Hand-over after the visit to a joinery that supplies entrance doors for flats. They want a rim lock: a case screwed to the inside face of the door, with a keeper on the frame. It has a spring latch for the day, worked by a finger pull inside, and a deadbolt worked by key from both sides. One key fits both sides, and from outside it must also draw the latch. Volume is 50,000 a year.

**Door and frame.** Doors are 38 to 50 mm thick, with a 30 mm bore centred 50 mm from the edge. The gap to the frame is 3 mm, the two inside faces are flush, and doors sag up to 2 mm. The lock may reach 150 mm from the door's edge with every moving part at its far end, be 95 mm high and, with no key in, stand 50 mm off the door. The frame offers 35 mm of width. The set should weigh no more than 1.2 kg, as the fitter holds it up with one hand.

**Security.** The thrown deadbolt must stand at least 18 mm inside the frame and stay there under 1 kN on its end. It must take 3 kN sideways, as when someone shoulders the door from outside; the latch must take 2 kN. Whatever shows outside may stand out 20 mm at most, and a thief's pipe wrench must not twist it off. They need at least 1,000 different keys.

**Handling.** The finger pull should need 10 to 25 N. The door should latch with a push of 30 N or less. The key must bear 1.5 N·m.

**Use.** About 20 openings a day for ten years. The hall is dry; the outer face sees damp and dust under a porch.

**Maker.** A lock and pressed-metal works. Its largest press for this job is 100 t, and assembly is by hand.

---

## Where the forces go
A shoulder against the door makes the keeper push both bolts toward the door, so the case is pressed onto the wood and the keeper is pulled off the frame. End pressure tries to drive the deadbolt home. Ten years at 20 openings a day is 73,000 cycles, so the driven edges need hardening.

## A folded case with one open back
The case is 1.5 mm DC01, 100 x 85 x 25 mm. Its forend runs 11 mm past the door's inside face and is let flush into the edge, which puts the key's axis 50 mm from it. A zinc casting with 2.5 mm walls would weigh about 310 g against 220 g (18,700 mm² of wall), so folded steel wins. Deadbolt, cam and tumbler go in from the door side, and a screwed cover closes it.

Five pins at 3.6 mm pitch need a 22 mm cylinder. Beside the bolt works that would make a deep case, so the inside cylinder stands 16 mm proud under a small zinc housing.

## Two turns for 25 mm
A 25 mm throw leaves 22 mm in the frame across the gap. In one turn, the cam's tooth would need a reach of about 18.5 mm. The latch stem and its guide would then have to drop 5 mm, leaving 1 mm of case below the latch. Two turns of 12.5 mm need a reach of only 13.5 mm.

The bolt is a 36 x 10 mm steel block riveted to a 2.5 mm C45 tail at 36 HRC. The tail holds the notches, which can be stamped; in a solid 10 mm bolt they would have to be milled.

## Holding the bolt against a push
A spring detent would let go under 1 kN. Instead a sintered steel tumbler drops a stump into one of three notches. The loaded flank of each notch is an arc about the tumbler's pivot, so the push runs into the pivot post and doesn't lift the tumbler. The line of force slopes at 30°, so 1 kN becomes 1.15 kN. At the stump's root that gives 1,155 N x 1.65 mm / 6.75 mm³ = 280 MPa.

The cam lifts the tumbler before it drives the tail. A dragging bolt may stop short, so the middle and thrown notches have 0.7 mm of room at the loaded flank. The price is end play: (0.7 + 0.25) / cos 30° = 1.1 mm.

## Carrying the shoulder load
Taken 3 mm outside the forend, 3 kN bears on the window's edge with 3,000 / (36 x 1.5) = 56 MPa. The prying moment of 11 N·m is held 54 mm further back by the guide post's shoulder, with about 210 N. Over the block's heel this pries at the two 4 mm rivets with 210 N x 44 mm / 4 mm = 2.3 kN together, or about 92 MPa each if they share it evenly.

The latch's 2 kN bends its stem: about 7.6 N·m at the back of the latch head (306 N at the guide x 24.75 mm). A 7 mm bar sees 225 MPa; a 6 mm bar would see 360 MPa. The stem is therefore 7 mm C45, turned to 6 mm only at the pull's end.

## Two plugs on one cam
The plug without a key is locked, so the plugs can't be joined rigidly. A cam on each plug fails too: both teeth would need the same depth, or a second tail and tumbler.

One cam therefore sits between the plugs, with a slotted web. Each plug has a loose flat tailpiece. The key's tip pushes its own tailpiece 4 mm, through the web, and the other one out. A key left fully inserted inside therefore keeps the outside key from going fully in.

Five depths and five pins, with neighbours at most three steps apart, give about 2,300 codes. Four pins would give about 500.

## What stands outside
The pin stacks reach 16 mm above the key's axis. A concentric body would be 32 mm across and miss the 30 mm bore. The brass body is 25 mm across, with the plug 3.5 mm below its centre. Its 55 mm length suits all the doors and stands out 17 mm from the thinnest.

A wrench with 250 N at 250 mm gives 62 N·m. On the body's two M3 screws, 12.6 mm from the axis, that is 2.5 kN each, or about 490 MPa in shear. A case-hardened sleeve, 29 mm across, therefore spins freely round the body and covers the pin chambers. A brass escutcheon trims the bore.

## A latch that shuts softly and opens by key
The latch projects 13 mm and has a straight bevel at 50° to its travel. A stiffer spring would feel firmer at the pull but make the door harder to shut. With 0.7 mm wire, a mean coil of 8.5 mm and 10 turns, the rate is 0.39 N/mm. A 44 mm spring, compressed 20 to 33 mm, would give 8 to 13 N, too light at the start of the pull. This one is 51 mm long: compressed 27 to 40 mm, it gives 10.5 to 15.6 N. For the door's sake I went no further. At 15.6 N the wire sees 8 x 15.6 N x 8.5 mm / (π x 0.343 mm³) = 985 MPa in shear; drawn spring wire this thin has over 2,000 MPa and may be worked to half of that under a steady load. The coil's curvature adds about 11%, so fatigue over the 73,000 openings is still to be calculated.

For the key, a lever passes the cam's push to a pin in the stem. Pivoted on the case, it would be struck in every turn. It hangs on the deadbolt instead, so its toe meets the tooth only when the bolt is in. About 153° of further turn draws the latch flush.

## The frame side
The keeper is 2 mm DC01, 29 mm wide. Its windows leave the latch 0.6 mm a side and the deadbolt 1.5 mm, so a door held by its latch takes the deadbolt freely. Both have 2.5 mm up and down for sag.

## Making 50,000 a year
- **Sheet pieces:** stamped, which pays at this volume. Case, keeper, cover, latch guide and transfer lever are folded, with holes kept clear of the bends, except for the latch's window in the forend, whose corners nick the fold. The tail is blanked in one hit on the 100 t press: about 415 mm of edge x 2.5 mm x 520 MPa = 540 kN, or 55 t.
- **Housing and latch head:** die-cast zinc, with draft and cored hollows.
- **Tumbler and cam:** sintered, with one outline and few levels.
- **Pull and inside body:** hot-forged brass, machined on the seats.
- **Outside body, plugs, pins and guard:** turned.
- **Bolt head and stem:** sawn from stock bar. The key is stamped, then milled.
- **Posts and lever rivet:** cold headed.

Bought parts are M3 screws, one 4 mm rivet, slotted spring pins and two 12 mm circlips.

## Order of assembly
Posts and latch guide are welded into the case, the pivot post is riveted, and the case is powder coated. The inside cylinder is pinned, seated and covered by its housing. Deadbolt and lever follow, then the latch with its spring, pull and drive pin, then cam, tumbler and tumbler spring, with grease. The outside cylinder, in its guard, is screwed to the cover, and the cover goes on last.

## Check against the brief
- **Room:** met. 134 mm from the edge with the pull drawn, 85 mm high, 41 mm off the door; 29 mm on the frame.
- **Door fit:** met. A 29 mm guard in the 30 mm bore, and 2.5 mm for sag.
- **Mass:** about 1.1 kg estimated; to be weighed.
- **Deadbolt reach:** met. 22 mm in the frame, about 21 mm when pushed back through its play. This holds at the door's 3 mm gap. The model still draws the keeper 19.3 mm from the forend, where the deadbolt enters it by only 5.7 mm and the latch falls short; it must be moved to 3 mm and the fit of both bolts checked there.
- **End load, 1 kN:** to be tested, above all at the tumbler's stump.
- **Side loads, 3 and 2 kN:** to be tested. The metal figures are moderate, but they leave out the pin hole in the latch stem, and the keeper's hold depends on wood screws in the frame; both have yet to be worked out.
- **Outside projection:** met, 17 mm.
- **Wrench:** to be tested; the sleeve turns freely. Nothing stops a drill in the plug's face, and a straight pull still ends in two M3 screws. Both stay open until hardened pins guard the plug and stronger screws hold the body.
- **Key variety:** met, about 2,300.
- **One key, both sides and latch:** met. Both cylinders take the same cuts, and the key draws the latch its full 13 mm.
- **Pull force:** to be tested. The spring gives 10.5 N at the start and 15.6 N at the end. The starting pull must be measured, as it clears 10 N by only 5%.
- **Closing push:** to be tested. I estimate 29 N at a friction of 0.2, only 3% under the limit, but 67 N at 0.3, and a bone-dry bevel could jam, so it is greased. The test must show that the greased bevel stays near 0.2. To gain some margin, a shorter latch with a blunter bevel must be designed before release.
- **Key torque, 1.5 N·m:** to be tested. The blade should yield at about 2.3 N·m, short of the 2.5 at which keys are proved. The joinery must be asked whether it wants that proof; if so, the blade must be thicker.
- **Ten years' use, damp and dust:** to be tested. Nothing is sealed, and the throws rely on grease.

design.py (build123d, millimetres) builds the pieces and their assembly, and ends with product, the parts list, where each made piece names the folder of its shop programs. Its other words: bodies: what moves as one, the first standing still; joins: how the copies of a body hold; joints: a tree, each at 0 in the pose drawn; after: joints that move first; stops: copies that meet at the end of a range; followers: pushed along until they touch; springs: their two ends; order: each copy with the way it comes from, and how far; show: about six seconds of the product at work; stands: false if it is held, hung or bolted down; mounted: what a wall, door or bench holds; comes_out: pulls right out; pushed: stays until it is moved on; yearly: how many are made in a year; spec: the ratings, loads, sizes and flows of such a product. Part 1 of 2:

FILE: design.py
"""Rim lock: double-throw deadbolt, pull latch, a five-pin cylinder on each side, and its keeper."""
import math

from build123d import *


# Flat pieces lie in the plane of the door with z toward the room. A depth runs from the case's face into the door.
# Places in the works are counted from the cylinder axis, with the deadbolt withdrawn.

# Case and keeper
LENGTH, HEIGHT, DEPTH, FOREND_DEPTH, SHEET = 100, 85, 25, 36, 1.5
BACKSET, AXIS_HEIGHT = 50, 36.5
AXIS = Vector(LENGTH - BACKSET, AXIS_HEIGHT)
FOLD, SEAM, SLIT = 0.5, 0.2, 0.05  # inside radius of a fold, in thicknesses; gaps between two walls and two folds
FIX_D, FIX_EDGE, FIX_PITCH = 5, 8, 73.5  # for 4.5 wood screws
FIXING = [(FIX_EDGE, (HEIGHT + side * FIX_PITCH) / 2) for side in (-1, 1)]
FLANGE_SCREWS, FLANGE_EDGE = 60, 5.5  # pitch and edge distance of the screws in forend and keeper flange
KEEPER_LENGTH, KEEPER_PROUD, KEEPER_FLANGE, KEEPER_SHEET = 29, 2.5, 36.5, 2
KEEPER_GAP = 19.3
KEEPER_FIX_D, KEEPER_FIX_PITCH = 4.5, 70
KEEPER_FIXING = [(KEEPER_LENGTH - FIX_EDGE, (HEIGHT + side * KEEPER_FIX_PITCH) / 2) for side in (-1, 1)]
WINDOW_PLAY, POST_PLAY, PLAY = 0.3, 0.15, 0.1  # a side
KEEPER_BOLT_PLAY, KEEPER_LATCH_PLAY, DOOR_SAG = 1.5, 0.6, 2.5  # a side: the latch holds the door where the deadbolt enters freely
NICK_W, NICK_START = 2, 30  # the latch window's corners run into the fold, to this angle from the face

# Housing
HOUSING_FOOT, HOUSING_FACE, HOUSING_H, HOUSING_WALL = (30, 40), (24, 35.5), 16, 2
HOUSING_RISE = HEIGHT / 2 - AXIS_HEIGHT
RELIEF, BEAD, BORDER_INSET, PANEL, PANEL_RISE = 0.5, 0.7, 1.6, (16.5, 7), 10.5
HOUSING_SCREWS, HOUSING_TAP, HOUSING_CORE = [(-9.8, -9.6), (9.8, 21.4)], 8, (2.3, 1.9)  # cored, drilled and tapped

# Cylinders
BORE, PLUG_D, PLUG_FLANGE_D, RECESS_D, RECESS_DEPTH = 12, 11.96, 14.8, 15, 1.2
INNER_D, INNER_L, RING_CHAMFER = 17, 22, 0.3
COLLAR_D, BARREL_D, RIB_W, COLLAR_RIB_W, RIB_STOCK, NOSE_L, FORGE_DRAFT = 20.5, 18, 7, 10, 1.2, 2.5, 3
OUTER_D, OUTER_L, OUTER_RISE = 25, 55, 3.5  # for a door 35 to 55 thick
GUARD_D, GUARD_CHAMFER, GUARD_LIP, NECK_D = 29, 1, 2, 23.4  # for a 30 bore in the door
NECK_L = GUARD_LIP + WINDOW_PLAY
SPIGOT_D, SPIGOT_L = 15, SHEET + PLAY  # it passes through the cover, so that the circlip bears on the body
OUTER_SCREWS, OUTER_TAP, TAP_ROOM = [(-4.8, 11.6), (4.8, 11.6)], 10, 2
DOOR, ESCUTCHEON, ESCUTCHEON_T, ESCUTCHEON_PITCH = 48, (58, 40), 1.5, 44
CLIP_T, CLIP_GROOVE, CLIP_GROOVE_W = 1, 11.5, 1.1  # DIN 471 12 x 1
FLANGE_PLAY, CLIP_PLAY = 0.1, 0.05  # a plug's end play, to both sides of where the chambers line up; the pins' lead takes up either
PLUG_FLANGE_T = RECESS_DEPTH - FLANGE_PLAY
KEYWAY_W, WARD_TOP, WARD_MID, WARD_LOW = 2.7, (0.1, 0.3), (0.05, -2.4), (0.2, -5.4)  # tips of the 90 degree wards
LEAD_IN_D, LEAD_IN_DROP, LEAD_IN_ANGLE = 5.8, 3.6, 120
LEAD_IN_DEPTH = LEAD_IN_D / 2 / math.tan(math.radians(LEAD_IN_ANGLE / 2))
CHAMBER_D, FIRST_PIN, PIN_PITCH, CODE = 3, 4.8, 3.6, (3, 1, 3, 5, 3)  # each lock has a code of its own
CHAMBERS = [FIRST_PIN + i * PIN_PITCH for i in range(len(CODE))]
PIN_D, PIN_TIP_D, PIN_CHAMFER, DRIVER_L = 2.94, 0.8, 0.15, 4
PIN_CROWN, PIN_LEAD, PIN_LEAD_L = 0.5, 0.15, 0.55  # a key pin's slim cone leads it into the body's chamber
PIN_SPRING_D, PIN_SPRING_WIRE, PIN_SPRING_COILS, PIN_SPRING_FREE = 2.4, 0.2, 7, 8.5
CAP_D, CAP_L, CAP_TOP = 3.05, 1.5, OUTER_RISE + OUTER_D / 2  # a flat punch drives the caps flush and lands on the body
CAP_SEAT, SHEAR_LINE = CAP_TOP - CAP_L, 5.88
FIRST_ROOT, CUT_STEP, CUT_DEPTHS = 0.8, 0.5, 5  # 2,300 codes, with neighbours three steps apart at most
CUT_ROOT = {n + 1: FIRST_ROOT - n * CUT_STEP for n in range(CUT_DEPTHS)}
SHORT, MIDDLE, LONG = sorted(set(CODE))  # the three of the five key pins that this code takes
PIN_REST = sum(WARD_MID) + PIN_TIP_D / 2  # without a key the pins lie on the middle ward
PLUG_CHAMBER = BORE / 2 - PIN_REST - 0.3 * CHAMBER_D
KEY_T, KEY_BACK, KEY_CREST, KEY_L, KEY_PLAY, CUT_FLAT, CUT_ANGLE = 2.5, -5.85, 1, 27, 0.1, 1.4, 100
BOW_L, BOW_EDGES, KEY_NECK, GROOVE_END = 18, (-8.8, 11.2), 3, 1
KEY_TAPER = 20  # from here the key's back rises, to pass through the inside circlip
SLOT_W, SLOT_TOP, SLOT_START, TAILPIECE_T = 2.8, 2.1, 23, 2.5
TAILPIECE_TOP, TAILPIECE_BACK = 2, -5.5  # the outer one passes through its circlip; the inner one is as deep as the key

# Cam and clutch
HUB_D, CAM_BORE, CAM_REAR_BORE = 15.8, 12.15, 12.8  # it runs on the inner plug and clears the outer one
TOOTH_REACH, TOOTH_W, CAM_FRONT, TOOTH_BACK, CAM_BACK = 13.5, 5, 7.4, 16.6, 22
WEB_FRONT, WEB_T, WEB_SLOT_W, WEB_LEAD = 16, 2.6, 3.2, 0.5
WEB_GAP, CLUTCH_OVER = 1.8, 0.7  # from the web to each plug, and to where the tailpieces meet; neither can slide into the other's plug
CLUTCH_TRAVEL = WEB_T + 2 * CLUTCH_OVER
OUTER_FACE = DEPTH + OUTER_L
INNER_PLUG_L = HOUSING_H + WEB_FRONT - WEB_GAP
OUTER_PLUG_L = OUTER_FACE - WEB_FRONT - WEB_T - WEB_GAP

# Deadbolt
BOLT_H, BOLT_T, BOLT_FRONT, BOLT_RISE, THROW = 36, 10, 7.5, 19, 25
BOLT_L, BOLT_CHAMFER, STEP_L, TAIL_T = 36, 0.6, 10, 2.5
BOLT_HEEL = BACKSET - BOLT_L
RIVET_D, RIVET_HEAD_D, PIVOT_RIVET, STOP_RIVET = 4, 7, (17.9, 29), (18.1, 18)
NOTCH_W, NOTCH_TOP, NOTCH_MOUTH = 5.6, 14.2, 3  # the round mouths let the tooth in when the bolt stands a little off
NOTCH_PITCH = THROW / 2
RELEASE = (NOTCH_PITCH + NOTCH_W) / 2  # where a notch's flank stands as the tooth lets go
TAIL_EDGE = math.sqrt((TOOTH_REACH + NOTCH_MOUTH) ** 2 - (RELEASE + NOTCH_MOUTH) ** 2) - NOTCH_MOUTH
TAIL_END, TAIL_TOP, LAND, GATE_END, GATE_TOP = -37.5, 42.5, 23, -24.3, 28.5
HOLD_PLAY, OVERTHROW, FITTING_ROOM = 0.25, 0.3, 2.5  # beside the stump; in the guide slot, beyond each end of the throw
HOLD_ROOM = 0.7  # at the loaded flank, so that the stump drops behind a dragging bolt that stops short
HOLD_DEPTH, HOLD_BEVEL = 6, 2  # the bevel leads the stump in if the bolt has run on

# Posts and cover
PIVOT_POST, POST_HEAD_D, POST_HEAD_H = (-27.5, 0), 5, 1.4
GUIDE_POST, CORNER_POST = (-5, 35.5), (40, 41.2)
POST_D, PIVOT_D, POST_SHOULDER, POST_TIP_D, POST_TAP, POST_DRILL, POST_MOUTH = 6, 7, 1.25, 3.6, 7.5, 9, 4.2
PIP_D, SPOT_D, SPOT_DEPTH, WELD_RING, WELD_RING_H = 1.9, 2, 0.05, (2.6, 3.3), 0.3
COVER_FRONT, COVER_INSET, COVER_NOTCH, SINK_D, SINK_HOLE = DEPTH - SHEET, 2.1, (12.5, 10), 6.7, 4.5

# Tumbler and lever
TUMBLER_T, TUMBLER_FRONT, TUMBLER_EYE, TUMBLER_BACK, HOOK_SLOT = 2.5, 10.4, 6.5, 9, (5, 2)
BELLY_FRONT, BELLY_REAR, RAMP_ANGLE, RAMP_L = 22, 21, 18, 7.5  # the belly holds the tumbler up between these angles of the tooth
STUMP_REACH, STUMP_W, STUMP_T, STUMP_H, STUMP_SLANT, LIFT = 41, 4.5, 2, 4, 30, 8.5
COIL_R, COIL_WIRE, COIL_TURNS, COIL_PITCH, COIL_PRELOAD, HOOK_R = 4.5, 1, 7, 1.2, 90, 2
HOOK_LEG, HOOK_HEADING, WALL_LEG, WALL_HEADING = 11, 50, 24.6, 135
LEVER_FRONT, LEVER_EYE, LEVER_FOOT, FOOT_GAP, JOURNAL_D = BOLT_FRONT + BOLT_T + PLAY, 4.8, 17.4, 0.8, 5.3
LEVER_T, TOE_REACH, TOE_W, TOE_SLANT, TOE_FRONT, TOE_FOLD = 2, 9.1, 4.5, 45, 14, 0.8
JOURNAL_L, JOURNAL_HEAD_D, JOURNAL_HEAD_H, UPSET_D, UPSET_H = LEVER_T + 2 * PLAY, 8.4, 1.5, 6.2, 1.6

# The cover's two tabs hold down the bolt's tail and the tumbler: root, width and the depth of the tip
TABS = [(Pos(3, GUIDE_POST[1]), 10, BOLT_FRONT + TAIL_T + WINDOW_PLAY), (Pos(-11, 14.5) * Rot(Z=180), 5, TUMBLER_FRONT + TUMBLER_T + WINDOW_PLAY)]

# Latch
LATCH_H, LATCH_T, LATCH_OUT, LATCH_DROP, LATCH_DEPTH = 19, 13, 13, 21, 10
LATCH_L, BEVEL_ANGLE, LATCH_LAND, LATCH_DRAFT, CORE_L = 20, 50, 1, 0.7, 14
POCKET_W, POCKET_PITCH, LATCH_WALL = 2.9, 12.9, 1.7
STEM_D, STEM_END_D, SOCKET_L, HEAD_PIN, CROSS_PIN_D, STEM_PIN_D = 7, 6, 9, 4.5, 3, 2.5
DRIVE_PIN_L, DRIVE_PIN_DEPTH = 16, 13.5  # it ends 2 short of the cover
LATCH_SPRING_D, LATCH_SPRING_WIRE, LATCH_SPRING_COILS, LATCH_SPRING_FREE = 9.2, 0.7, 10, 51
PULL_H, PULL_T, PULL_PIN, PULL_SINK, PULL_DRAFT = 10.5, 8.4, 4, 3.8, 1.5
LATCH_HEEL = LENGTH + LATCH_OUT - LATCH_L
STEM_OVER, STEM_STEP, STEM_CHAMFER = SOCKET_L - 0.5, SHEET + LATCH_OUT + 0.5, 0.6
DRIVE_PIN = AXIS.X + LEVER_FOOT - FOOT_GAP - STEM_PIN_D / 2

# Latch guide: its front leg bears the stem and seats the spring; its rear leg stops the drive pin and props the cover
GUIDE_L, GUIDE_W, GUIDE_TOP, GUIDE_BEARING, GUIDE_CLEAR, TENON = 19.4, 13, 16.6, 7.5, 8.2, (1.3, 6)
GUIDE_REAR = DRIVE_PIN - STEM_PIN_D / 2 - LATCH_OUT - SHEET
GUIDE_FRONT = GUIDE_REAR + GUIDE_L

ON_FLOOR = (Align.CENTER, Align.CENTER, Align.MIN)
HANGING = (Align.CENTER, Align.CENTER, Align.MAX)


def polar(radius, angle):
    return Vector(radius, 0).rotate(Axis.Z, angle)


def outline(*corners):
    """A face from corners (x, y) or (x, y, radius)."""
    with BuildSketch() as face:
        with BuildLine():
            Polyline(*[c[:2] for c in corners], close=True)
        make_face()
        for x, y, radius in [c for c in corners if len(c) == 3]:
            fillet(face.vertices().sort_by_distance((x, y, 0))[0], radius)
    return face.sketch if face.sketch.faces()[0].normal_at().Z > 0 else Sketch([-face.sketch.faces()[0]])


def turned(*corners):
    """A round piece about z from corners (r, z) or (r, z, radius)."""
    with BuildPart() as piece:
        with BuildSketch(Plane.XZ):
            add(outline(*corners))
        revolve(axis=Axis.Z)
    return piece.part


def plate(face, thickness):
    with BuildPart() as piece:
        add(face)
        extrude(amount=thickness)
    return piece.part


def drafted(face, height, angle):
    """A face on z = 0, raised (or lowered) with draft."""
    with BuildPart() as piece:
        extrude(face, height)
        draft(piece.faces().filter_by(Axis.Z, reverse=True), Plane.XY, math.copysign(angle, height))
    return piece.part


def drilled(diameter, depth):
    """What a drill takes below z = 0, with its point."""
    return turned((0, 0), (0, -depth - 0.3 * diameter), (diameter / 2, -depth), (diameter / 2, 0))


def tapped_hole(depth):
    """M3, below z = 0."""
    with BuildPart() as hole:
        add(drilled(2.5, depth + TAP_ROOM))
        Cylinder(3 / 2, depth, align=HANGING)
    return hole.part


def fold(thickness, width, inside=FOLD):
    """A quarter bend that leaves the sheet (z = -thickness to 0) at x = 0 toward +x and turns down."""
    radius = inside * thickness
    with BuildPart() as bend:
        with BuildSketch(Plane.XZ), Locations((0, -thickness - radius)):
            Circle(radius + thickness)
            Circle(radius, mode=Mode.SUBTRACT)
            Rectangle(2 * thickness, 2 * thickness, align=Align.MIN, mode=Mode.INTERSECT)
        extrude(amount=width / 2, both=True)
    return bend.part


def tray(length, t, left, right, depth):
    """A face with four folded walls; the left and right walls cover the ends of the other two."""
    r = (1 + FOLD) * t
    side = (length - 2 * (r + SLIT), length - 2 * (t + SEAM), depth)
    walls = [((length - r, HEIGHT / 2), 0, HEIGHT, HEIGHT, right), ((r, HEIGHT / 2), 180, HEIGHT, HEIGHT, left),
             ((length / 2, HEIGHT - r), 90, *side), ((length / 2, r), 270, *side)]
    with BuildPart() as box:
        with Locations((length / 2, HEIGHT / 2)):
            Box(length - 2 * r, HEIGHT - 2 * r, t, align=HANGING)
        for place, angle, fold_width, wall_width, wall_depth in walls:
            with Locations(Pos(place) * Rot(Z=angle)):
                add(fold(t, fold_width))
                with Locations((r - t / 2, 0, -r)):
                    Box(t, fold_width, wall_depth - r, align=HANGING)
                with Locations((r - t / 2, 0, -wall_depth)):
                    Box(t, wall_width, wall_depth - r - SEAM, align=ON_FLOOR)
    return box.part


def windows(bolt_play, latch_play, height_play):
    """For both bolts, as (depth, height)."""
    with BuildSketch() as openings:
        with Locations((BOLT_FRONT + BOLT_T / 2, AXIS_HEIGHT + BOLT_RISE)):
            RectangleRounded(BOLT_T + 2 * bolt_play, BOLT_H + 2 * height_play, 0.75)
        with Locations((LATCH_DEPTH, AXIS_HEIGHT - LATCH_DROP)):
            RectangleRounded(LATCH_T + 2 * latch_play, LATCH_H + 2 * height_play, 0.75)
    return openings.sketch


FOREND_PLAY, KEEPER_PLAY = (WINDOW_PLAY,) * 3, (KEEPER_BOLT_PLAY, KEEPER_LATCH_PLAY, DOOR_SAG)
NICKS = [AXIS_HEIGHT - LATCH_DROP + side * (LATCH_H / 2 + WINDOW_PLAY - NICK_W / 2) for side in (-1, 1)]


def flange_screws(flange_depth):
    """For 3.5 wood screws, sunk so that their heads pass each other as the door shuts."""
    return [(flange_depth - FLANGE_EDGE, (HEIGHT + side * FLANGE_SCREWS) / 2) for side in (-1, 1)]


def barrel_and_rib(diameter, rib_width, top=CAP_TOP + RIB_STOCK):
    with BuildSketch() as section:
        Circle(diameter / 2)
        Rectangle(rib_width, top, align=(Align.CENTER, Align.MIN))
        fillet(section.vertices().filter_by_position(Axis.Y, 1, top), 1.5)
    return section.sketch


def case_holes():
    with BuildSketch() as holes:
        with Locations(AXIS):
            add(barrel_and_rib(BARREL_D + 0.5, RIB_W + 0.5, CAP_TOP + 0.8))  # keys the cylinder
            with Locations(*HOUSING_SCREWS):
                Circle(3.4 / 2)
            with Locations(PIVOT_POST):
                Circle((POST_TIP_D + PLAY) / 2)
    return holes.sketch


def stem_hole():
    with BuildSketch() as hole, Locations((LATCH_DEPTH, AXIS_HEIGHT - LATCH_DROP)):
        Circle(STEM_END_D / 2 + WINDOW_PLAY)
    return hole.sketch


def wall_plane(x, depth=0):
    """An end wall's plane, with depth along its x and height along its y."""
    return Plane((x, 0, depth), x_dir=(0, 0, -1), z_dir=(1, 0, 0))


def make_case():
    r = (1 + FOLD) * SHEET
    with BuildPart() as case:
        add(tray(LENGTH, SHEET, DEPTH, FOREND_DEPTH, DEPTH))
        extrude(case_holes(), -SHEET, mode=Mode.SUBTRACT)
        with Locations(*FIXING):
            Hole(FIX_D / 2, SHEET)
        with BuildSketch(wall_plane(0)):
            add(stem_hole())
        with BuildSketch(wall_plane(LENGTH - SHEET)):
            add(windows(*FOREND_PLAY))
        extrude(amount=SHEET, mode=Mode.SUBTRACT)
        with Locations(*[Pos(LENGTH - r, y, -r) * Rot(Y=turn) for y in NICKS for turn in (NICK_START, 90)]):
            Box(r + PLAY, NICK_W, r + PLAY, align=(Align.MIN, Align.CENTER, Align.MIN), mode=Mode.SUBTRACT)
        with Locations(*[Pos(AXIS + post) * Pos(Z=-SHEET) * Rot(X=180) for post in (GUIDE_POST, CORNER_POST)]):
            add(drilled(SPOT_D, SPOT_DEPTH), mode=Mode.SUBTRACT)  # spots that place the welded posts
        with Locations(wall_plane(LENGTH)), Locations(*flange_screws(FOREND_DEPTH)):
            CounterSinkHole(SINK_HOLE / 2, SINK_D / 2, SHEET, counter_sink_angle=90)
    return case.part


def make_keeper():
    with BuildPart() as keeper:
        add(tray(KEEPER_LENGTH, KEEPER_SHEET, KEEPER_FLANGE + KEEPER_PROUD, DEPTH + KEEPER_PROUD, DEPTH + KEEPER_PROUD))
        with Locations(*KEEPER_FIXING):
            Hole(KEEPER_FIX_D / 2, KEEPER_SHEET)
        with BuildSketch(wall_plane(0, -KEEPER_PROUD)):
            add(windows(*KEEPER_PLAY))
        extrude(amount=KEEPER_SHEET, mode=Mode.SUBTRACT)
        with Locations(wall_plane(0, -KEEPER_PROUD)), Locations(*[Pos(screw) * Rot(X=180) for screw in flange_screws(KEEPER_FLANGE)]):
            CounterSinkHole(SINK_HOLE / 2, SINK_D / 2, KEEPER_SHEET, counter_sink_angle=90)
    return keeper.part


def cover_face():
    """The flat of the cover about the cylinder axis, without its tabs."""
    with BuildSketch() as face:
        with Locations((LENGTH / 2 - AXIS.X, HOUSING_RISE)):
            Rectangle(LENGTH - 2 * COVER_INSET, HEIGHT - 2 * COVER_INSET)
        with Locations((-AXIS.X, HOUSING_RISE)), GridLocations(0, HEIGHT, 1, 2):
            Rectangle(2 * COVER_NOTCH[0], 2 * COVER_NOTCH[1], mode=Mode.SUBTRACT)  # passes the fixing screws
        fillet(face.vertices(), 1)
        Circle(SPIGOT_D / 2 + PLAY, mode=Mode.SUBTRACT)
        with Locations(*OUTER_SCREWS):
            Circle(3.4 / 2, mode=Mode.SUBTRACT)
        with Locations(PIVOT_POST, GUIDE_POST, CORNER_POST):
            Circle(SINK_HOLE / 2, mode=Mode.SUBTRACT)
        with Locations((GUIDE_REAR + SHEET / 2 - AXIS.X, -LATCH_DROP)):
            RectangleRounded(SHEET + 2 * WINDOW_PLAY, TENON[1] + 4 * WINDOW_PLAY, 0.5, mode=Mode.SUBTRACT)  # for the latch guide's tenon
    return face.sketch


def tab_face(width, tip):
    """A tab of the cover, from its fold outward."""
    length = COVER_FRONT - FOLD * SHEET - tip
    return outline((0, -width / 2), (length, -width / 2, 0.75), (length, width / 2, 0.75), (0, width / 2))


def tab_window(width, tip):
    with BuildSketch() as window:
        with Locations((-SHEET, 0)):
            RectangleRounded(COVER_FRONT - tip + 4 * SHEET, width + 2 * SHEET + 1, 0.75, align=(Align.MIN, Align.CENTER))
        Rectangle(2 * SHEET, width, align=(Align.MAX, Align.CENTER), mode=Mode.SUBTRACT)
    return window.sketch


def make_cover():
    r = (1 + FOLD) * SHEET
    with BuildPart() as cover:
        with BuildSketch():
            add(cover_face())
            for root, width, tip in TABS:
                add(root * tab_window(width, tip), mode=Mode.SUBTRACT)
        extrude(amount=SHEET)
        with Locations(*[Pos(post) * Rot(X=180) for post in (PIVOT_POST, GUIDE_POST, CORNER_POST)]):
            CounterSinkHole(SINK_HOLE / 2, SINK_D / 2, SHEET, counter_sink_angle=90)
        for root, width, tip in TABS:
            add(root * Rot(X=180) * fold(SHEET, width))
            with BuildSketch(root * Pos(r, 0, r) * Rot(Y=-90)):
                add(tab_face(width, tip))
            extrude(amount=SHEET)
    return cover.part


def housing_size(z):
    return [foot + (face - foot) * z / HOUSING_H for foot, face in zip(HOUSING_FOOT, HOUSING_FACE)]


def frustum(inset, top):
    """The housing's outer shape, taken in all round, up to a height."""
    with BuildPart() as block:
        for z in (0, top):
            with BuildSketch(Plane.XY.offset(z)), Locations((0, HOUSING_RISE)):
                RectangleRounded(*[size - 2 * inset for size in housing_size(z)], 1)
        loft(ruled=True)
    return block.part

def housing_casting():
    (left, low), (right, high) = HOUSING_SCREWS
    with BuildPart() as housing:
        add(frustum(0, HOUSING_H))
        for z, boss in ((0, 2.8), (HOUSING_H - NOSE_L, 3.2)):  # the hollow, with a boss in two corners; its roof bears on the cylinder's collar
            x, y = [size / 2 - HOUSING_WALL for size in housing_size(z)]
            with BuildSketch(Plane.XY.offset(z)):
                add(outline((left + boss, HOUSING_RISE - y, 0.8), (x, HOUSING_RISE - y, 1), (x, high - boss, 0.8), (right - boss, high - boss, 2.4),
                            (right - boss, HOUSING_RISE + y, 0.8), (-x, HOUSING_RISE + y, 1), (-x, low + boss, 0.8), (left + boss, low + boss, 2.4)))
        loft(ruled=True, mode=Mode.SUBTRACT)
        fillet(housing.faces().filter_by(Plane.XY).sort_by(Axis.Z)[1].edges(), 0.5)
        with Locations(*HOUSING_SCREWS):
            Cone(HOUSING_CORE[0] / 2, HOUSING_CORE[1] / 2, HOUSING_TAP + TAP_ROOM, align=ON_FLOOR, mode=Mode.SUBTRACT)
        # Sunk field with a beaded border and name panel
        with BuildSketch(Plane.XY.offset(HOUSING_H)), Locations((0, HOUSING_RISE)):
            RectangleRounded(*[size - 1.8 for size in HOUSING_FACE], 0.5)
        extrude(amount=-RELIEF, mode=Mode.SUBTRACT)
        with BuildSketch(Plane.XY.offset(HOUSING_H - RELIEF)):
            for rise, size in ((0, [size - 2 * BORDER_INSET for size in HOUSING_FACE]), (PANEL_RISE, PANEL)):
                with Locations((0, HOUSING_RISE + rise)):
                    RectangleRounded(*size, 0.6)
                    RectangleRounded(size[0] - 2 * BEAD, size[1] - 2 * BEAD, 0.3, mode=Mode.SUBTRACT)
        extrude(amount=RELIEF)
        fillet(housing.edges(Select.LAST).group_by(Axis.Z)[-1], 0.3)
        Hole(INNER_D / 2 + 0.15)
    return housing.part


def make_housing():
    with BuildPart() as housing:
        add(housing_casting())
        with Locations(*[Pos(screw) * Rot(X=180) for screw in HOUSING_SCREWS]):
            add(tapped_hole(HOUSING_TAP), mode=Mode.SUBTRACT)
    return housing.part


def post_body(diameter, shoulder, sole=0):
    """A post that stands on the inside of the case (z = 0) and carries the cover."""
    r, foot, shoulder, top = diameter / 2, diameter / 2 + POST_SHOULDER, shoulder - SHEET, COVER_FRONT - SHEET
    return [(foot, sole, 0.3), (foot, shoulder, 0.3), (r, shoulder, 0.2), (r, top, 0.3), (0, top)]


def post_blank():
    """Its pip stands in a spot of the case; the ring round it is the weld's projection, drawn at one height before and after welding."""
    (inner, outer), h, pip = WELD_RING, WELD_RING_H, PIP_D / 2
    return turned((0, -0.3 * PIP_D), (pip, 0), (pip + h, h), (inner - h, h), (inner, 0), (outer, 0), (outer + h, h), *post_body(POST_D, BOLT_FRONT - PLAY, h))


def tapped(post):
    with BuildPart() as piece:
        add(post)
        with Locations((0, 0, COVER_FRONT - SHEET)):
            add(drilled(2.5, POST_DRILL), mode=Mode.SUBTRACT)
            CounterSinkHole(3 / 2, POST_MOUTH / 2, POST_TAP, counter_sink_angle=90)  # M3
    return piece.part


def make_post():
    return tapped(post_blank())


def make_pivot_post():
    with BuildPart() as post:
        add(turned((0, -SHEET), (POST_TIP_D / 2, -SHEET), (POST_TIP_D / 2, 0), *post_body(PIVOT_D, TUMBLER_FRONT - PLAY)))
        with BuildSketch(Plane.XZ):  # riveted head
            with BuildLine():
                crown = TangentArc((0, -SHEET - POST_HEAD_H), (POST_HEAD_D / 2, -SHEET), tangent=(1, 0))
                Polyline(crown @ 1, (0, -SHEET), crown @ 0)
            make_face()
        revolve(axis=Axis.Z)
    return tapped(post.part)


def make_bolt_head():
    with BuildPart() as head:
        Box(BOLT_L, BOLT_H, BOLT_T, align=(Align.MIN, Align.CENTER, Align.MAX))
        chamfer(head.faces().sort_by(Axis.X)[-1].edges(), BOLT_CHAMFER)
        Box(STEP_L, BOLT_H, TAIL_T, align=(Align.MIN, Align.CENTER, Align.MAX), mode=Mode.SUBTRACT)
        with Locations(*[(x - BOLT_HEEL, y - BOLT_RISE) for x, y in (PIVOT_RIVET, STOP_RIVET)]):
            Hole((RIVET_D + PLAY) / 2)
    return head.part


def holding_notch(room):
    """About the tumbler's pivot. The loaded flank is an arc about it, so that end pressure doesn't lift the tumbler."""
    inner, outer, seat = STUMP_REACH - STUMP_W / 2 - HOLD_PLAY, STUMP_REACH + STUMP_W / 2 + room, -STUMP_T / 2 - PLAY
    with BuildSketch() as notch:
        add(outline((inner, seat), (outer + 1, seat), (outer + 1, HOLD_DEPTH), (inner - HOLD_BEVEL, HOLD_DEPTH), (inner, STUMP_T / 2)))
        Circle(outer, mode=Mode.INTERSECT)
    return Rot(Z=STUMP_SLANT) * notch.sketch


def tail_face():
    """Two drive notches, a relief for drawing the latch, three holding notches and the guide slot."""
    front, head_top, r = BOLT_HEEL + STEP_L, BOLT_RISE + BOLT_H / 2, 0.8
    notches = [corner for x in (-RELEASE - NOTCH_PITCH, -RELEASE)
               for corner in ((x, TAIL_EDGE, NOTCH_MOUTH), (x, NOTCH_TOP, r), (x + NOTCH_W, NOTCH_TOP, r), (x + NOTCH_W, TAIL_EDGE, NOTCH_MOUTH))]
    with BuildSketch() as gate:
        add(outline((GATE_END, LAND), (front, LAND), (front, GATE_TOP), (GATE_END, GATE_TOP)))
        with Locations(PIVOT_POST):  # the last notch's arc runs on to the top, so that the stump stops the bolt at home even when lifted
            Circle(STUMP_REACH + STUMP_W / 2 + HOLD_PLAY, mode=Mode.INTERSECT)
            add(holding_notch(HOLD_PLAY))
        with Locations(*[(PIVOT_POST[0] - n * NOTCH_PITCH, PIVOT_POST[1]) for n in (1, 2)]):
            add(holding_notch(HOLD_ROOM))
        fillet(gate.vertices().filter_by_position(Axis.Y, LAND - PLAY, GATE_TOP + 1), 0.3)
    with BuildSketch() as face:
        add(outline((TAIL_END, TAIL_EDGE, 2), *notches, (0.5, TAIL_EDGE, r), (0.5, NOTCH_TOP, r), (7.5, NOTCH_TOP, 2), (12, TAIL_EDGE, 2),
                    (front, TAIL_EDGE, r), (front, head_top, r), (11, head_top, 2), (7, TAIL_TOP, 2), (TAIL_END, TAIL_TOP, 2)))
        add(gate.sketch, mode=Mode.SUBTRACT)
        with Locations((GUIDE_POST[0] - THROW - OVERTHROW - POST_D / 2, GUIDE_POST[1])):
            SlotOverall(OVERTHROW + THROW + FITTING_ROOM + POST_D, POST_D + 2 * POST_PLAY, align=(Align.MIN, Align.CENTER), mode=Mode.SUBTRACT)
        with Locations(PIVOT_RIVET, STOP_RIVET):
            Circle((RIVET_D + PLAY) / 2, mode=Mode.SUBTRACT)
    return face.sketch


def make_bolt_tail():
    return plate(tail_face(), TAIL_T)


TOE_ROOT = Rot(Z=TOE_SLANT) * Pos(TOE_REACH + TOE_W / 2, (1 + TOE_FOLD) * LEVER_T) * Rot(Z=-90)
TOE_L = LEVER_FRONT - TOE_FOLD * LEVER_T - TOE_FRONT


def lever_face():
    """The toe is worked by the cam, the foot pushes the drive pin, the back rests on the stop rivet."""
    x, y = PIVOT_RIVET
    back, foot, half = STOP_RIVET[0] - RIVET_HEAD_D / 2, -LATCH_DROP - 4.5, TOE_W / 2
    toe = [(*list((TOE_ROOT * Pos(u, v)).position)[:2], *r)
           for u, v, *r in ((-4, -half, 3), (0, -half), (0, half), (-2, half, 1), (-2, half + 2.1, 1))]
    with BuildSketch() as face:
        add(outline((x - LEVER_EYE, y + LEVER_EYE, 4.4), (x - LEVER_EYE, y - 2, 5), *toe, (LEVER_FOOT, 6.2, 3),
                    (LEVER_FOOT, foot, 2), (LEVER_FOOT + 4.5, foot, 2), (STOP_RIVET[0] + LEVER_EYE, 7.5, 3), (back, STOP_RIVET[1] - 2, 2), (back, STOP_RIVET[1] + 2.5, 2),
                    (x + LEVER_EYE, y - 3, 3), (x + LEVER_EYE, y + LEVER_EYE, 4.4)))
        with Locations(PIVOT_RIVET):
            Circle(JOURNAL_D / 2 + PLAY, mode=Mode.SUBTRACT)
    return face.sketch


def make_lever():
    with BuildPart() as lever:
        extrude(lever_face(), LEVER_T)
        with Locations(TOE_ROOT):
            add(fold(LEVER_T, TOE_W, TOE_FOLD), rotation=(180, 0, 0))
            with Locations(((TOE_FOLD + 0.5) * LEVER_T, 0, (1 + TOE_FOLD) * LEVER_T)):
                Box(LEVER_T, TOE_W, TOE_L, align=ON_FLOOR)
    return lever.part


def rivet_top():
    """Journal and head of the lever's shoulder rivet, above the bolt head."""
    top = JOURNAL_L + JOURNAL_HEAD_H
    return [(RIVET_D / 2, 0), (JOURNAL_D / 2, 0), (JOURNAL_D / 2, JOURNAL_L), (JOURNAL_HEAD_D / 2, JOURNAL_L, 0.3), (JOURNAL_HEAD_D / 2, top, 0.5), (0, top)]


def make_lever_rivet():
    return turned((0, -BOLT_T - UPSET_H), (UPSET_D / 2, -BOLT_T - UPSET_H, 0.5), (UPSET_D / 2, -BOLT_T), (RIVET_D / 2, -BOLT_T), *rivet_top())


def tumbler_face():
    """About its pivot, x toward the stump. The belly is short, so that the stump is down on the tail before a notch arrives."""
    belly, upright, tip = polar(-PIVOT_POST[0], -STUMP_SLANT - LIFT), 90 - STUMP_SLANT - LIFT, STUMP_REACH + STUMP_W / 2 + 1.5
    nose, heel = belly + polar(TOOTH_REACH, upright - BELLY_FRONT), belly + polar(TOOTH_REACH, upright + BELLY_REAR)
    ramp = heel + polar(RAMP_L, upright + BELLY_REAR + 90 - RAMP_ANGLE)
    with BuildSketch() as face:
        add(outline((-TUMBLER_EYE, -TUMBLER_EYE, 6.4), (7, -TUMBLER_EYE, 5), (ramp.X, ramp.Y, 1.5), (heel.X, heel.Y), (belly.X, belly.Y), (nose.X, nose.Y),
                    (tip, -2.5, 3), (tip, 2.3, 2.5), (22, TUMBLER_BACK, 20), (-TUMBLER_EYE, TUMBLER_EYE, 6)))
        with Locations(belly):
            Circle(TOOTH_REACH, mode=Mode.SUBTRACT)
        fillet([face.vertices().sort_by_distance(corner)[0] for corner in (nose, heel)], 1)
        Circle(PIVOT_D / 2 + POST_PLAY, mode=Mode.SUBTRACT)
        with Locations(Rot(Z=HOOK_HEADING - STUMP_SLANT) * Pos(HOOK_LEG + 1, -COIL_R + (HOOK_SLOT[1] - COIL_WIRE) / 2)):
            SlotOverall(*HOOK_SLOT, mode=Mode.SUBTRACT)  # for the spring's hook
    return face.sketch


def stump_face():
    """In line with the pivot, so that end pressure on the bolt doesn't lift the tumbler."""
    with BuildSketch() as face, Locations((STUMP_REACH, 0)):
        RectangleRounded(STUMP_W, STUMP_T, 0.3)
    return face.sketch


def make_tumbler():
    with BuildPart() as tumbler:
        extrude(tumbler_face(), TUMBLER_T)
        extrude(Plane.XY.offset(TUMBLER_T) * stump_face(), STUMP_H)
        fillet(tumbler.edges(Select.LAST).group_by(Axis.Z)[0], 0.3)
    return tumbler.part


COIL_ANGLE = 360 * COIL_TURNS + HOOK_HEADING - WALL_HEADING + 180
COIL_H = COIL_PITCH * COIL_ANGLE / 360
HOOK_L = 0.8


def tumbler_spring_path():
    """From the leg on the rear wall, round the pivot post, to the hook in the tumbler; the hook's leg lies on z = 0."""
    start, end = polar(COIL_R, WALL_HEADING + 90) - (0, 0, COIL_H), polar(COIL_R, HOOK_HEADING - 90)
    knee = end + polar(HOOK_LEG, HOOK_HEADING)
    hook = knee + polar(HOOK_R, HOOK_HEADING) + (0, 0, HOOK_R)
    return start + polar(WALL_LEG, WALL_HEADING), start, end, knee, hook, hook + (0, 0, HOOK_L)


def make_tumbler_spring():
    tip, start, end, knee, hook, hook_end = tumbler_spring_path()
    with BuildPart() as spring:
        with BuildSketch(Plane.XZ), Locations((COIL_R, -COIL_H / 2)):
            RectangleRounded(COIL_WIRE + 0.02, COIL_H + COIL_WIRE + 0.02, 0.2)
        revolve(axis=Axis.Z)
        with BuildSketch(Plane(start, z_dir=tip - start)):
            Circle(COIL_WIRE / 2)
        extrude(amount=WALL_LEG)
        with BuildLine():
            Line(end, knee)
            TangentArc(knee, hook, tangent=knee - end)
            Line(hook, hook_end)
        with BuildSketch(Plane(end, z_dir=knee - end)):
            Circle(COIL_WIRE / 2)
        sweep()
    return spring.part


def cam_face():
    with BuildSketch() as face:
        Circle(HUB_D / 2)
        SlotCenterPoint((0, -TOOTH_REACH / 2), (0, TOOTH_W / 2 - TOOTH_REACH), TOOTH_W)
        fillet(face.vertices().filter_by_position(Axis.Y, -HUB_D / 2, -HUB_D / 4), 0.8)
    return face.sketch


def cam_slot(bore=CAM_BORE):
    """It ends at the front bore, which stays round, so that the idle tailpiece can't catch."""
    with BuildSketch() as slot:
        with Locations((0, SLOT_TOP + 0.6)):
            RectangleRounded(WEB_SLOT_W, BORE, 0.4, align=(Align.CENTER, Align.MAX))
        Circle(bore / 2, mode=Mode.INTERSECT)
    return slot.sketch


def make_cam():
    """Its back on z = 0. The tailpieces enter the web's slot over a lead-in on each side."""
    web = CAM_BACK - WEB_FRONT - WEB_T / 2
    with BuildPart() as cam:
        Cylinder(HUB_D / 2, CAM_BACK - CAM_FRONT, align=ON_FLOOR)
        with BuildSketch(Plane.XY.offset(CAM_BACK - TOOTH_BACK)):
            add(cam_face())
        extrude(amount=TOOTH_BACK - CAM_FRONT)
        Cylinder(CAM_REAR_BORE / 2, web - WEB_T / 2, align=ON_FLOOR, mode=Mode.SUBTRACT)
        with Locations((0, 0, web + WEB_T / 2)):
            Cylinder(CAM_BORE / 2, WEB_FRONT, align=ON_FLOOR, mode=Mode.SUBTRACT)
        extrude(cam_slot(), CAM_BACK, dir=(0, 0, 1), mode=Mode.SUBTRACT)
        with BuildSketch(Plane.XZ.offset(-SLOT_TOP)), Locations((0, web)), PolarLocations(WEB_T / 2 - WEB_LEAD, 2, 90):
            add(outline((0, -WEB_SLOT_W / 2), (WEB_LEAD, -WEB_SLOT_W / 2 - WEB_LEAD), (WEB_LEAD, WEB_SLOT_W / 2 + WEB_LEAD), (0, WEB_SLOT_W / 2)))
        extrude(amount=SLOT_TOP - TAILPIECE_BACK + PLAY, mode=Mode.SUBTRACT)
    return cam.part


BEVEL_L = (LATCH_T - LATCH_LAND) / math.tan(math.radians(BEVEL_ANGLE))
BEVEL = (Vector(LATCH_L - BEVEL_L, LATCH_T / 2), Vector(LATCH_L, LATCH_LAND - LATCH_T / 2))


def latch_cores():
    """The stem's lead and two pockets, which end under the bevel and keep the walls even."""
    with BuildPart() as cores:
        with BuildSketch(Plane.YZ):
            Circle(STEM_D / 2 - 0.2)
            with GridLocations(0, POCKET_PITCH, 1, 2):
                RectangleRounded(LATCH_T - 2 * LATCH_WALL, POCKET_W, 1.2)
        extrude(amount=CORE_L, taper=1.7)
        split(bisect_by=Plane(BEVEL[0], z_dir=(BEVEL[1] - BEVEL[0]).rotate(Axis.Z, -90)).offset(1.4))
        fillet(cores.edges().filter_by(lambda edge: edge.bounding_box().min.X > 1), 0.4)
    return cores.part


def latch_casting():
    """Heel at x = 0, flat face toward -y."""
    with BuildPart() as latch:
        with BuildSketch(Plane.YZ):
            RectangleRounded(LATCH_T, LATCH_H, 0.8)
        extrude(amount=LATCH_L, taper=LATCH_DRAFT)
        with BuildSketch():
            add(outline(*[(p.X, p.Y) for p in BEVEL], (LATCH_L, LATCH_T / 2)))  # the bevel faces the door
        extrude(amount=LATCH_H, both=True, mode=Mode.SUBTRACT)
        add(latch_cores(), mode=Mode.SUBTRACT)
    return latch.part


def make_latch_head():
    with BuildPart() as latch:
        add(latch_casting())
        with Locations(Rot(Y=-90)):
            add(drilled(STEM_D + PLAY, SOCKET_L), mode=Mode.SUBTRACT)
        with Locations(Pos(X=HEAD_PIN) * Rot(X=90)):
            Hole(STEM_PIN_D / 2)
    return latch.part


STEM_ENDS = (-STEM_OVER, LATCH_HEEL + STEM_OVER)


def stem_profile():
    """From the pull's end, which is turned down and led in."""
    (rear, front), r, end = STEM_ENDS, STEM_D / 2, STEM_END_D / 2
    return [(0, rear), (end - STEM_CHAMFER, rear), (end, rear + STEM_CHAMFER), (end, STEM_STEP), (r, STEM_STEP + 1), (r, front), (0, front)]


def make_latch_stem():
    with BuildPart() as stem:
        add(turned(*stem_profile()), rotation=(0, 90, 0))
        with Locations(Pos(X=-PULL_PIN)):
            Hole(CROSS_PIN_D / 2)
        with Locations(*[Pos(X=x) * Rot(X=90) for x in (DRIVE_PIN, LATCH_HEEL + HEAD_PIN)]):
            Hole(STEM_PIN_D / 2)
    return stem.part


def guide_leg(front):
    """From its fold outward, with the stem's hole."""
    root, half = SHEET + (1 + FOLD) * SHEET, GUIDE_W / 2
    top, (tenon, width) = (GUIDE_TOP if front else COVER_FRONT) - root, TENON
    edge = [(0, half), (top, half, 0.75)] + ([] if front else [(top, width / 2, 0.3), (top + tenon, width / 2, 0.75)])
    with BuildSketch() as leg:
        add(outline(*edge, *[(x, -y, *r) for x, y, *r in reversed(edge)]))
        with Locations((LATCH_DEPTH - root, 0)):
            Circle((GUIDE_BEARING if front else GUIDE_CLEAR) / 2, mode=Mode.SUBTRACT)
    return leg.sketch


GUIDE_FOLDS = [(Rot(Z=90 if front else -90) * Pos(X=GUIDE_L / 2 - (1 + FOLD) * SHEET), front) for front in (True, False)]


def make_latch_guide():
    """Its sole on z = 0, y toward the forend."""
    r = (1 + FOLD) * SHEET
    with BuildPart() as guide:
        Box(GUIDE_W, GUIDE_L - 2 * r, SHEET, align=HANGING)
        for root, front in GUIDE_FOLDS:
            add(root * fold(SHEET, GUIDE_W))
            with BuildSketch(root * Pos(r - SHEET, 0, -r) * Rot(Y=90)):
                add(guide_leg(front))
            extrude(amount=SHEET)
    return guide.part


def pull_forging():
    """The finger hook; its end at x = 0 bears on the rear wall."""
    half = PULL_T / 2
    hook = outline((0, -half, 0.8), (0, half, 0.8), (-16.5, half, 9), (-18.7, -9, 20), (-21, -20, 1.2), (-18, -21, 1.2), (-15.8, -16.5, 5), (-14.8, -half, 9))
    with BuildPart() as pull:
        add(drafted(hook, PULL_H / 2, PULL_DRAFT))
        mirror(about=Plane.XY)
    return pull.part


def make_pull():
    with BuildPart() as pull:
        add(pull_forging())
        with Locations(Rot(Y=90)):
            add(drilled(STEM_END_D + PLAY, SOCKET_L), mode=Mode.SUBTRACT)
        with Locations(Pos(-PULL_PIN, 0, -PULL_H / 2) * Rot(X=180)):
            CounterSinkHole(CROSS_PIN_D / 2, PULL_SINK / 2, counter_sink_angle=90)
    return pull.part


def bored(body):
    """A cylinder body, face at z = 0, with its bore, the recess for the plug's flange and five chambers."""
    with BuildPart() as piece:
        add(body)
        CounterBoreHole(BORE / 2, RECESS_D / 2, RECESS_DEPTH)
        with BuildSketch(Plane.XZ), Locations(*[(0, -z) for z in CHAMBERS]):
            Circle(CHAMBER_D / 2)
        extrude(amount=-OUTER_D, mode=Mode.SUBTRACT)
    return piece.part


def inner_forging(front, back):
    """Collar and rib, parted where the collar stands on the case."""
    with BuildPart() as body, Locations((0, 0, -HOUSING_H)):
        add(drafted(barrel_and_rib(COLLAR_D, COLLAR_RIB_W), front, FORGE_DRAFT))
        add(drafted(barrel_and_rib(BARREL_D, RIB_W), -back, FORGE_DRAFT))
    return body.part


def make_inner_body():
    with BuildPart() as body:
        add(inner_forging(HOUSING_H - NOSE_L, INNER_L - HOUSING_H))
        split(bisect_by=Plane.XZ.offset(-CAP_TOP))  # the flat on which the caps' punch lands
        Cylinder(INNER_D / 2, NOSE_L, align=HANGING)
        chamfer(body.edges().sort_by(Axis.Z)[-1], RING_CHAMFER)
    return bored(body.part)

def make_outer_body():
    with BuildPart() as body:
        with Locations((0, OUTER_RISE)):
            Cylinder(OUTER_D / 2, OUTER_L - NECK_L, align=HANGING)
            Cylinder(NECK_D / 2, OUTER_L, align=HANGING)  # for the guard's lip
        chamfer(body.edges().sort_by(Axis.Z)[-1], RING_CHAMFER)
        Cylinder(SPIGOT_D / 2, OUTER_L + SPIGOT_L, align=HANGING)
        with Locations(*[Pos(x, y, -OUTER_L) * Rot(X=180) for x, y in OUTER_SCREWS]):
            add(tapped_hole(OUTER_TAP), mode=Mode.SUBTRACT)
    return bored(body.part)


def guard_profile():
    r, bore, lip, c = GUARD_D / 2, OUTER_D / 2 + POST_PLAY, NECK_D / 2 + POST_PLAY, GUARD_CHAMFER
    return [(bore, 0), (bore, GUARD_LIP - OUTER_L), (lip, GUARD_LIP - OUTER_L), (lip, -OUTER_L), (r, -OUTER_L), (r, -c), (r - c, 0)]


def make_guard():
    """A hardened sleeve over the outside cylinder and its caps. It spins under a wrench; its lip is caught between body and cover."""
    return turned(*guard_profile())


def keyway():
    half, bottom = KEYWAY_W / 2, -PLUG_FLANGE_D / 2 - 0.5
    (top_x, top_y), (mid_x, mid_y), (low_x, low_y) = WARD_TOP, WARD_MID, WARD_LOW
    return [(-half, bottom), (half, bottom), (half, low_y - half + low_x), WARD_LOW, (half, low_y + half - low_x),
            (half, top_y - half + top_x), WARD_TOP, (top_x + 0.7, top_y + 0.7), (0.3, 1.9), (-0.3, 2.1), (-1, 1.7), (-half, 1.1),
            (-half, mid_y + half + mid_x), WARD_MID, (-half, mid_y - half - mid_x)]


INNER_CLIP, OUTER_CLIP = (body + CLIP_PLAY + CLIP_T for body in (INNER_L, OUTER_L + SPIGOT_L))  # the grooves' far flanks


def plug_profile(length, clip):
    r, groove = PLUG_D / 2, CLIP_GROOVE / 2
    return [(0, -length), (r - 0.4, -length), (r, 0.4 - length), (r, -clip), (groove, -clip),
            (groove, CLIP_GROOVE_W - clip), (r, CLIP_GROOVE_W - clip), (r, -PLUG_FLANGE_T), (PLUG_FLANGE_D / 2, -PLUG_FLANGE_T),
            (PLUG_FLANGE_D / 2, -0.3), (PLUG_FLANGE_D / 2 - 0.3, 0), (0, 0)]


def plug(length, clip):
    with BuildPart() as piece:
        add(turned(*plug_profile(length, clip)))
        with Locations((0, -LEAD_IN_DROP)):
            Cone(0, LEAD_IN_D / 2, LEAD_IN_DEPTH, align=HANGING, mode=Mode.SUBTRACT)
        extrude(outline(*keyway()), -length, mode=Mode.SUBTRACT)
        with Locations(*[Pos(0, BORE / 2, -z) * Rot(X=-90) for z in CHAMBERS]):
            add(drilled(CHAMBER_D, PLUG_CHAMBER), mode=Mode.SUBTRACT)
        with BuildSketch(Plane.XZ.offset(-SLOT_TOP)):
            SlotCenterPoint((0, -length), (0, -SLOT_START), SLOT_W)  # for the tailpiece
        extrude(amount=BORE, mode=Mode.SUBTRACT)
    return piece.part


def make_inner_plug():
    return plug(INNER_PLUG_L, INNER_CLIP)


def make_outer_plug():
    return plug(OUTER_PLUG_L, OUTER_CLIP)


def tailpiece_face(plug_length, low):
    """Pushed by the key's tip, it reaches through the cam's web."""
    length, high = plug_length - KEY_L + WEB_GAP + WEB_T + CLUTCH_OVER, TAILPIECE_TOP
    return outline((0, low, 1.25), (length, low, 1.25), (length, high, 1.25), (0, high, 1.25))


def make_inner_tailpiece():
    return plate(tailpiece_face(INNER_PLUG_L, KEY_BACK), TAILPIECE_T)


def make_outer_tailpiece():
    return plate(tailpiece_face(OUTER_PLUG_L, TAILPIECE_BACK), TAILPIECE_T)


def key_blank():
    """The shoulder at x = 0 stops on the plug's face."""
    bow, (low, high) = -KEY_NECK - BOW_L, BOW_EDGES
    with BuildSketch() as face:
        add(outline((bow, low, 7), (-KEY_NECK, low, 1.7), (-KEY_NECK, KEY_BACK, 1.2), (KEY_TAPER, KEY_BACK, 2), (KEY_L, -3.9, 0.5), (KEY_L, -2.1, 0.5),
                    (KEY_L - 3.7, KEY_CREST, 1), (0, KEY_CREST), (0, 4.5, 1), (-KEY_NECK, 4.5, 1), (-KEY_NECK, high, 3), (bow, high, 7)))
        with Locations((bow + 6.5, (low + high) / 2)):
            Circle(2.5, mode=Mode.SUBTRACT)
    return face.sketch


def bitting():
    """The cut edge of the key, from shoulder to tip."""
    run = math.tan(math.radians(CUT_ANGLE / 2))
    return [(x + side * (CUT_FLAT / 2 + (y - CUT_ROOT[n]) * run), y) for x, n in zip(CHAMBERS, CODE)
            for side, y in ((-1, KEY_CREST), (-1, CUT_ROOT[n]), (1, CUT_ROOT[n]), (1, KEY_CREST))]


def make_key():
    with BuildPart() as key:
        with BuildSketch():
            add(key_blank())
            for i in range(len(CODE)):
                add(outline(*bitting()[4 * i:4 * i + 4]), mode=Mode.SUBTRACT)
        extrude(amount=KEY_T / 2, both=True)
        for (z, y), side in ((WARD_TOP, 1), (WARD_LOW, 1), (WARD_MID, -1)):
            root = z - side * KEY_PLAY
            with BuildSketch(Plane.YZ.offset(-GROOVE_END)):
                add(outline((y, root), (y - 2, root + 2 * side), (y + 2, root + 2 * side)))
            extrude(amount=KEY_L + GROOVE_END, mode=Mode.SUBTRACT)
            with Locations(Pos(-GROOVE_END, y, root) * Rot(X=90 - 90 * side)):
                Cone(0, 2, 2, align=ON_FLOOR, mode=Mode.SUBTRACT)  # the cutter's run-out
    return key.part


def driver_profile():
    r, c = PIN_D / 2, PIN_CHAMFER
    return [(0, 0), (r - c, 0), (r, c), (r, DRIVER_L - c), (r - c, DRIVER_L), (0, DRIVER_L)]


def key_pin_profile(number):
    """From its point; the top is led in and crowned."""
    r, tip, length = PIN_D / 2, PIN_TIP_D / 2, SHEAR_LINE - CUT_ROOT[number]
    return [(0, 0), (tip, 0), (r, r - tip), (r, length - PIN_CROWN - PIN_LEAD_L), (r - PIN_LEAD, length - PIN_CROWN), (r - PIN_LEAD - PIN_CROWN, length), (0, length)]


def make_key_pin(number):
    return turned(*key_pin_profile(number))


def make_driver_pin():
    return turned(*driver_profile())


def cap_profile():
    return [(0, 0), (CAP_D / 2 - 0.1, 0), (CAP_D / 2, 0.25), (CAP_D / 2, CAP_L), (0, CAP_L)]


def make_chamber_cap():
    return turned(*cap_profile())


def coil(diameter, wire, length):
    return turned((diameter / 2 - wire, 0), (diameter / 2, 0), (diameter / 2, length), (diameter / 2 - wire, length))


def driver_seat(number=None):
    """Where a driver stands: on a key pin that lies at rest, or on the plug when the key is in."""
    return PIN_REST + SHEAR_LINE - CUT_ROOT[number] if number else PLUG_D / 2


def pin_spring_length(number=None):
    return CAP_SEAT - driver_seat(number) - DRIVER_L


def make_pin_spring(number=None):
    return coil(PIN_SPRING_D, PIN_SPRING_WIRE, pin_spring_length(number))  # all ten are one spring, listed as four by fitted length


def make_latch_spring():
    return coil(LATCH_SPRING_D, LATCH_SPRING_WIRE, LATCH_HEEL - GUIDE_FRONT)


ESCUTCHEON_SCREWS = [(side * ESCUTCHEON_PITCH / 2, 0) for side in (-1, 1)]


def escutcheon_face():
    with BuildSketch() as face:
        SlotOverall(*ESCUTCHEON)
        Circle(GUARD_D / 2 + POST_PLAY, mode=Mode.SUBTRACT)
    return face.sketch


def make_escutcheon():
    with BuildPart() as escutcheon:
        extrude(escutcheon_face(), ESCUTCHEON_T)
        with Locations(*[Pos(x, y, ESCUTCHEON_T) for x, y in ESCUTCHEON_SCREWS]):
            CounterSinkHole(SINK_HOLE / 2, SINK_D / 2, counter_sink_angle=90)  # for 3.5 wood screws into the door
    return escutcheon.part


# Standard parts
CLIP_LUG, CLIP_B, CLIP_HOLE, CLIP_WIDE, CLIP_GAP = 3.3, 1.8, 1.7, 3.4, 3.3


def round_head(d, length, head_d, head_h):
    return turned((0, -length), (d / 2 - 0.35, -length), (d / 2, 0.35 - length), (d / 2, 0), (head_d / 2, 0), (head_d / 2, head_h, head_h / 2), (0, head_h))


def make_cover_screw():
    return turned((0, -8), (1.2, -8), (1.5, -7.7), (1.5, -1.86), (3.36, 0), (1.1, 0), (1.1, -1.3), (0, -1.3))


def make_rivet():
    """As set, and named by its grip: before setting, its shank is 16 long."""
    r, h = RIVET_HEAD_D / 2, 2.4
    return turned((0, -BOLT_T - h), (r, -BOLT_T - h, 2.3), (r, -BOLT_T), (RIVET_D / 2, -BOLT_T), (RIVET_D / 2, 0), (r, 0), (r, h, 2.3), (0, h))


def make_spring_pin(d, length):
    wall = d / 5
    with BuildPart() as pin:
        Cylinder(d / 2, length)
        chamfer(pin.edges().filter_by(GeomType.CIRCLE), wall, wall / 2)
        Hole(d / 2 - wall)
        Box(d, 0.6 * wall, length, align=(Align.MIN, Align.CENTER, Align.CENTER), mode=Mode.SUBTRACT)
    return pin.part
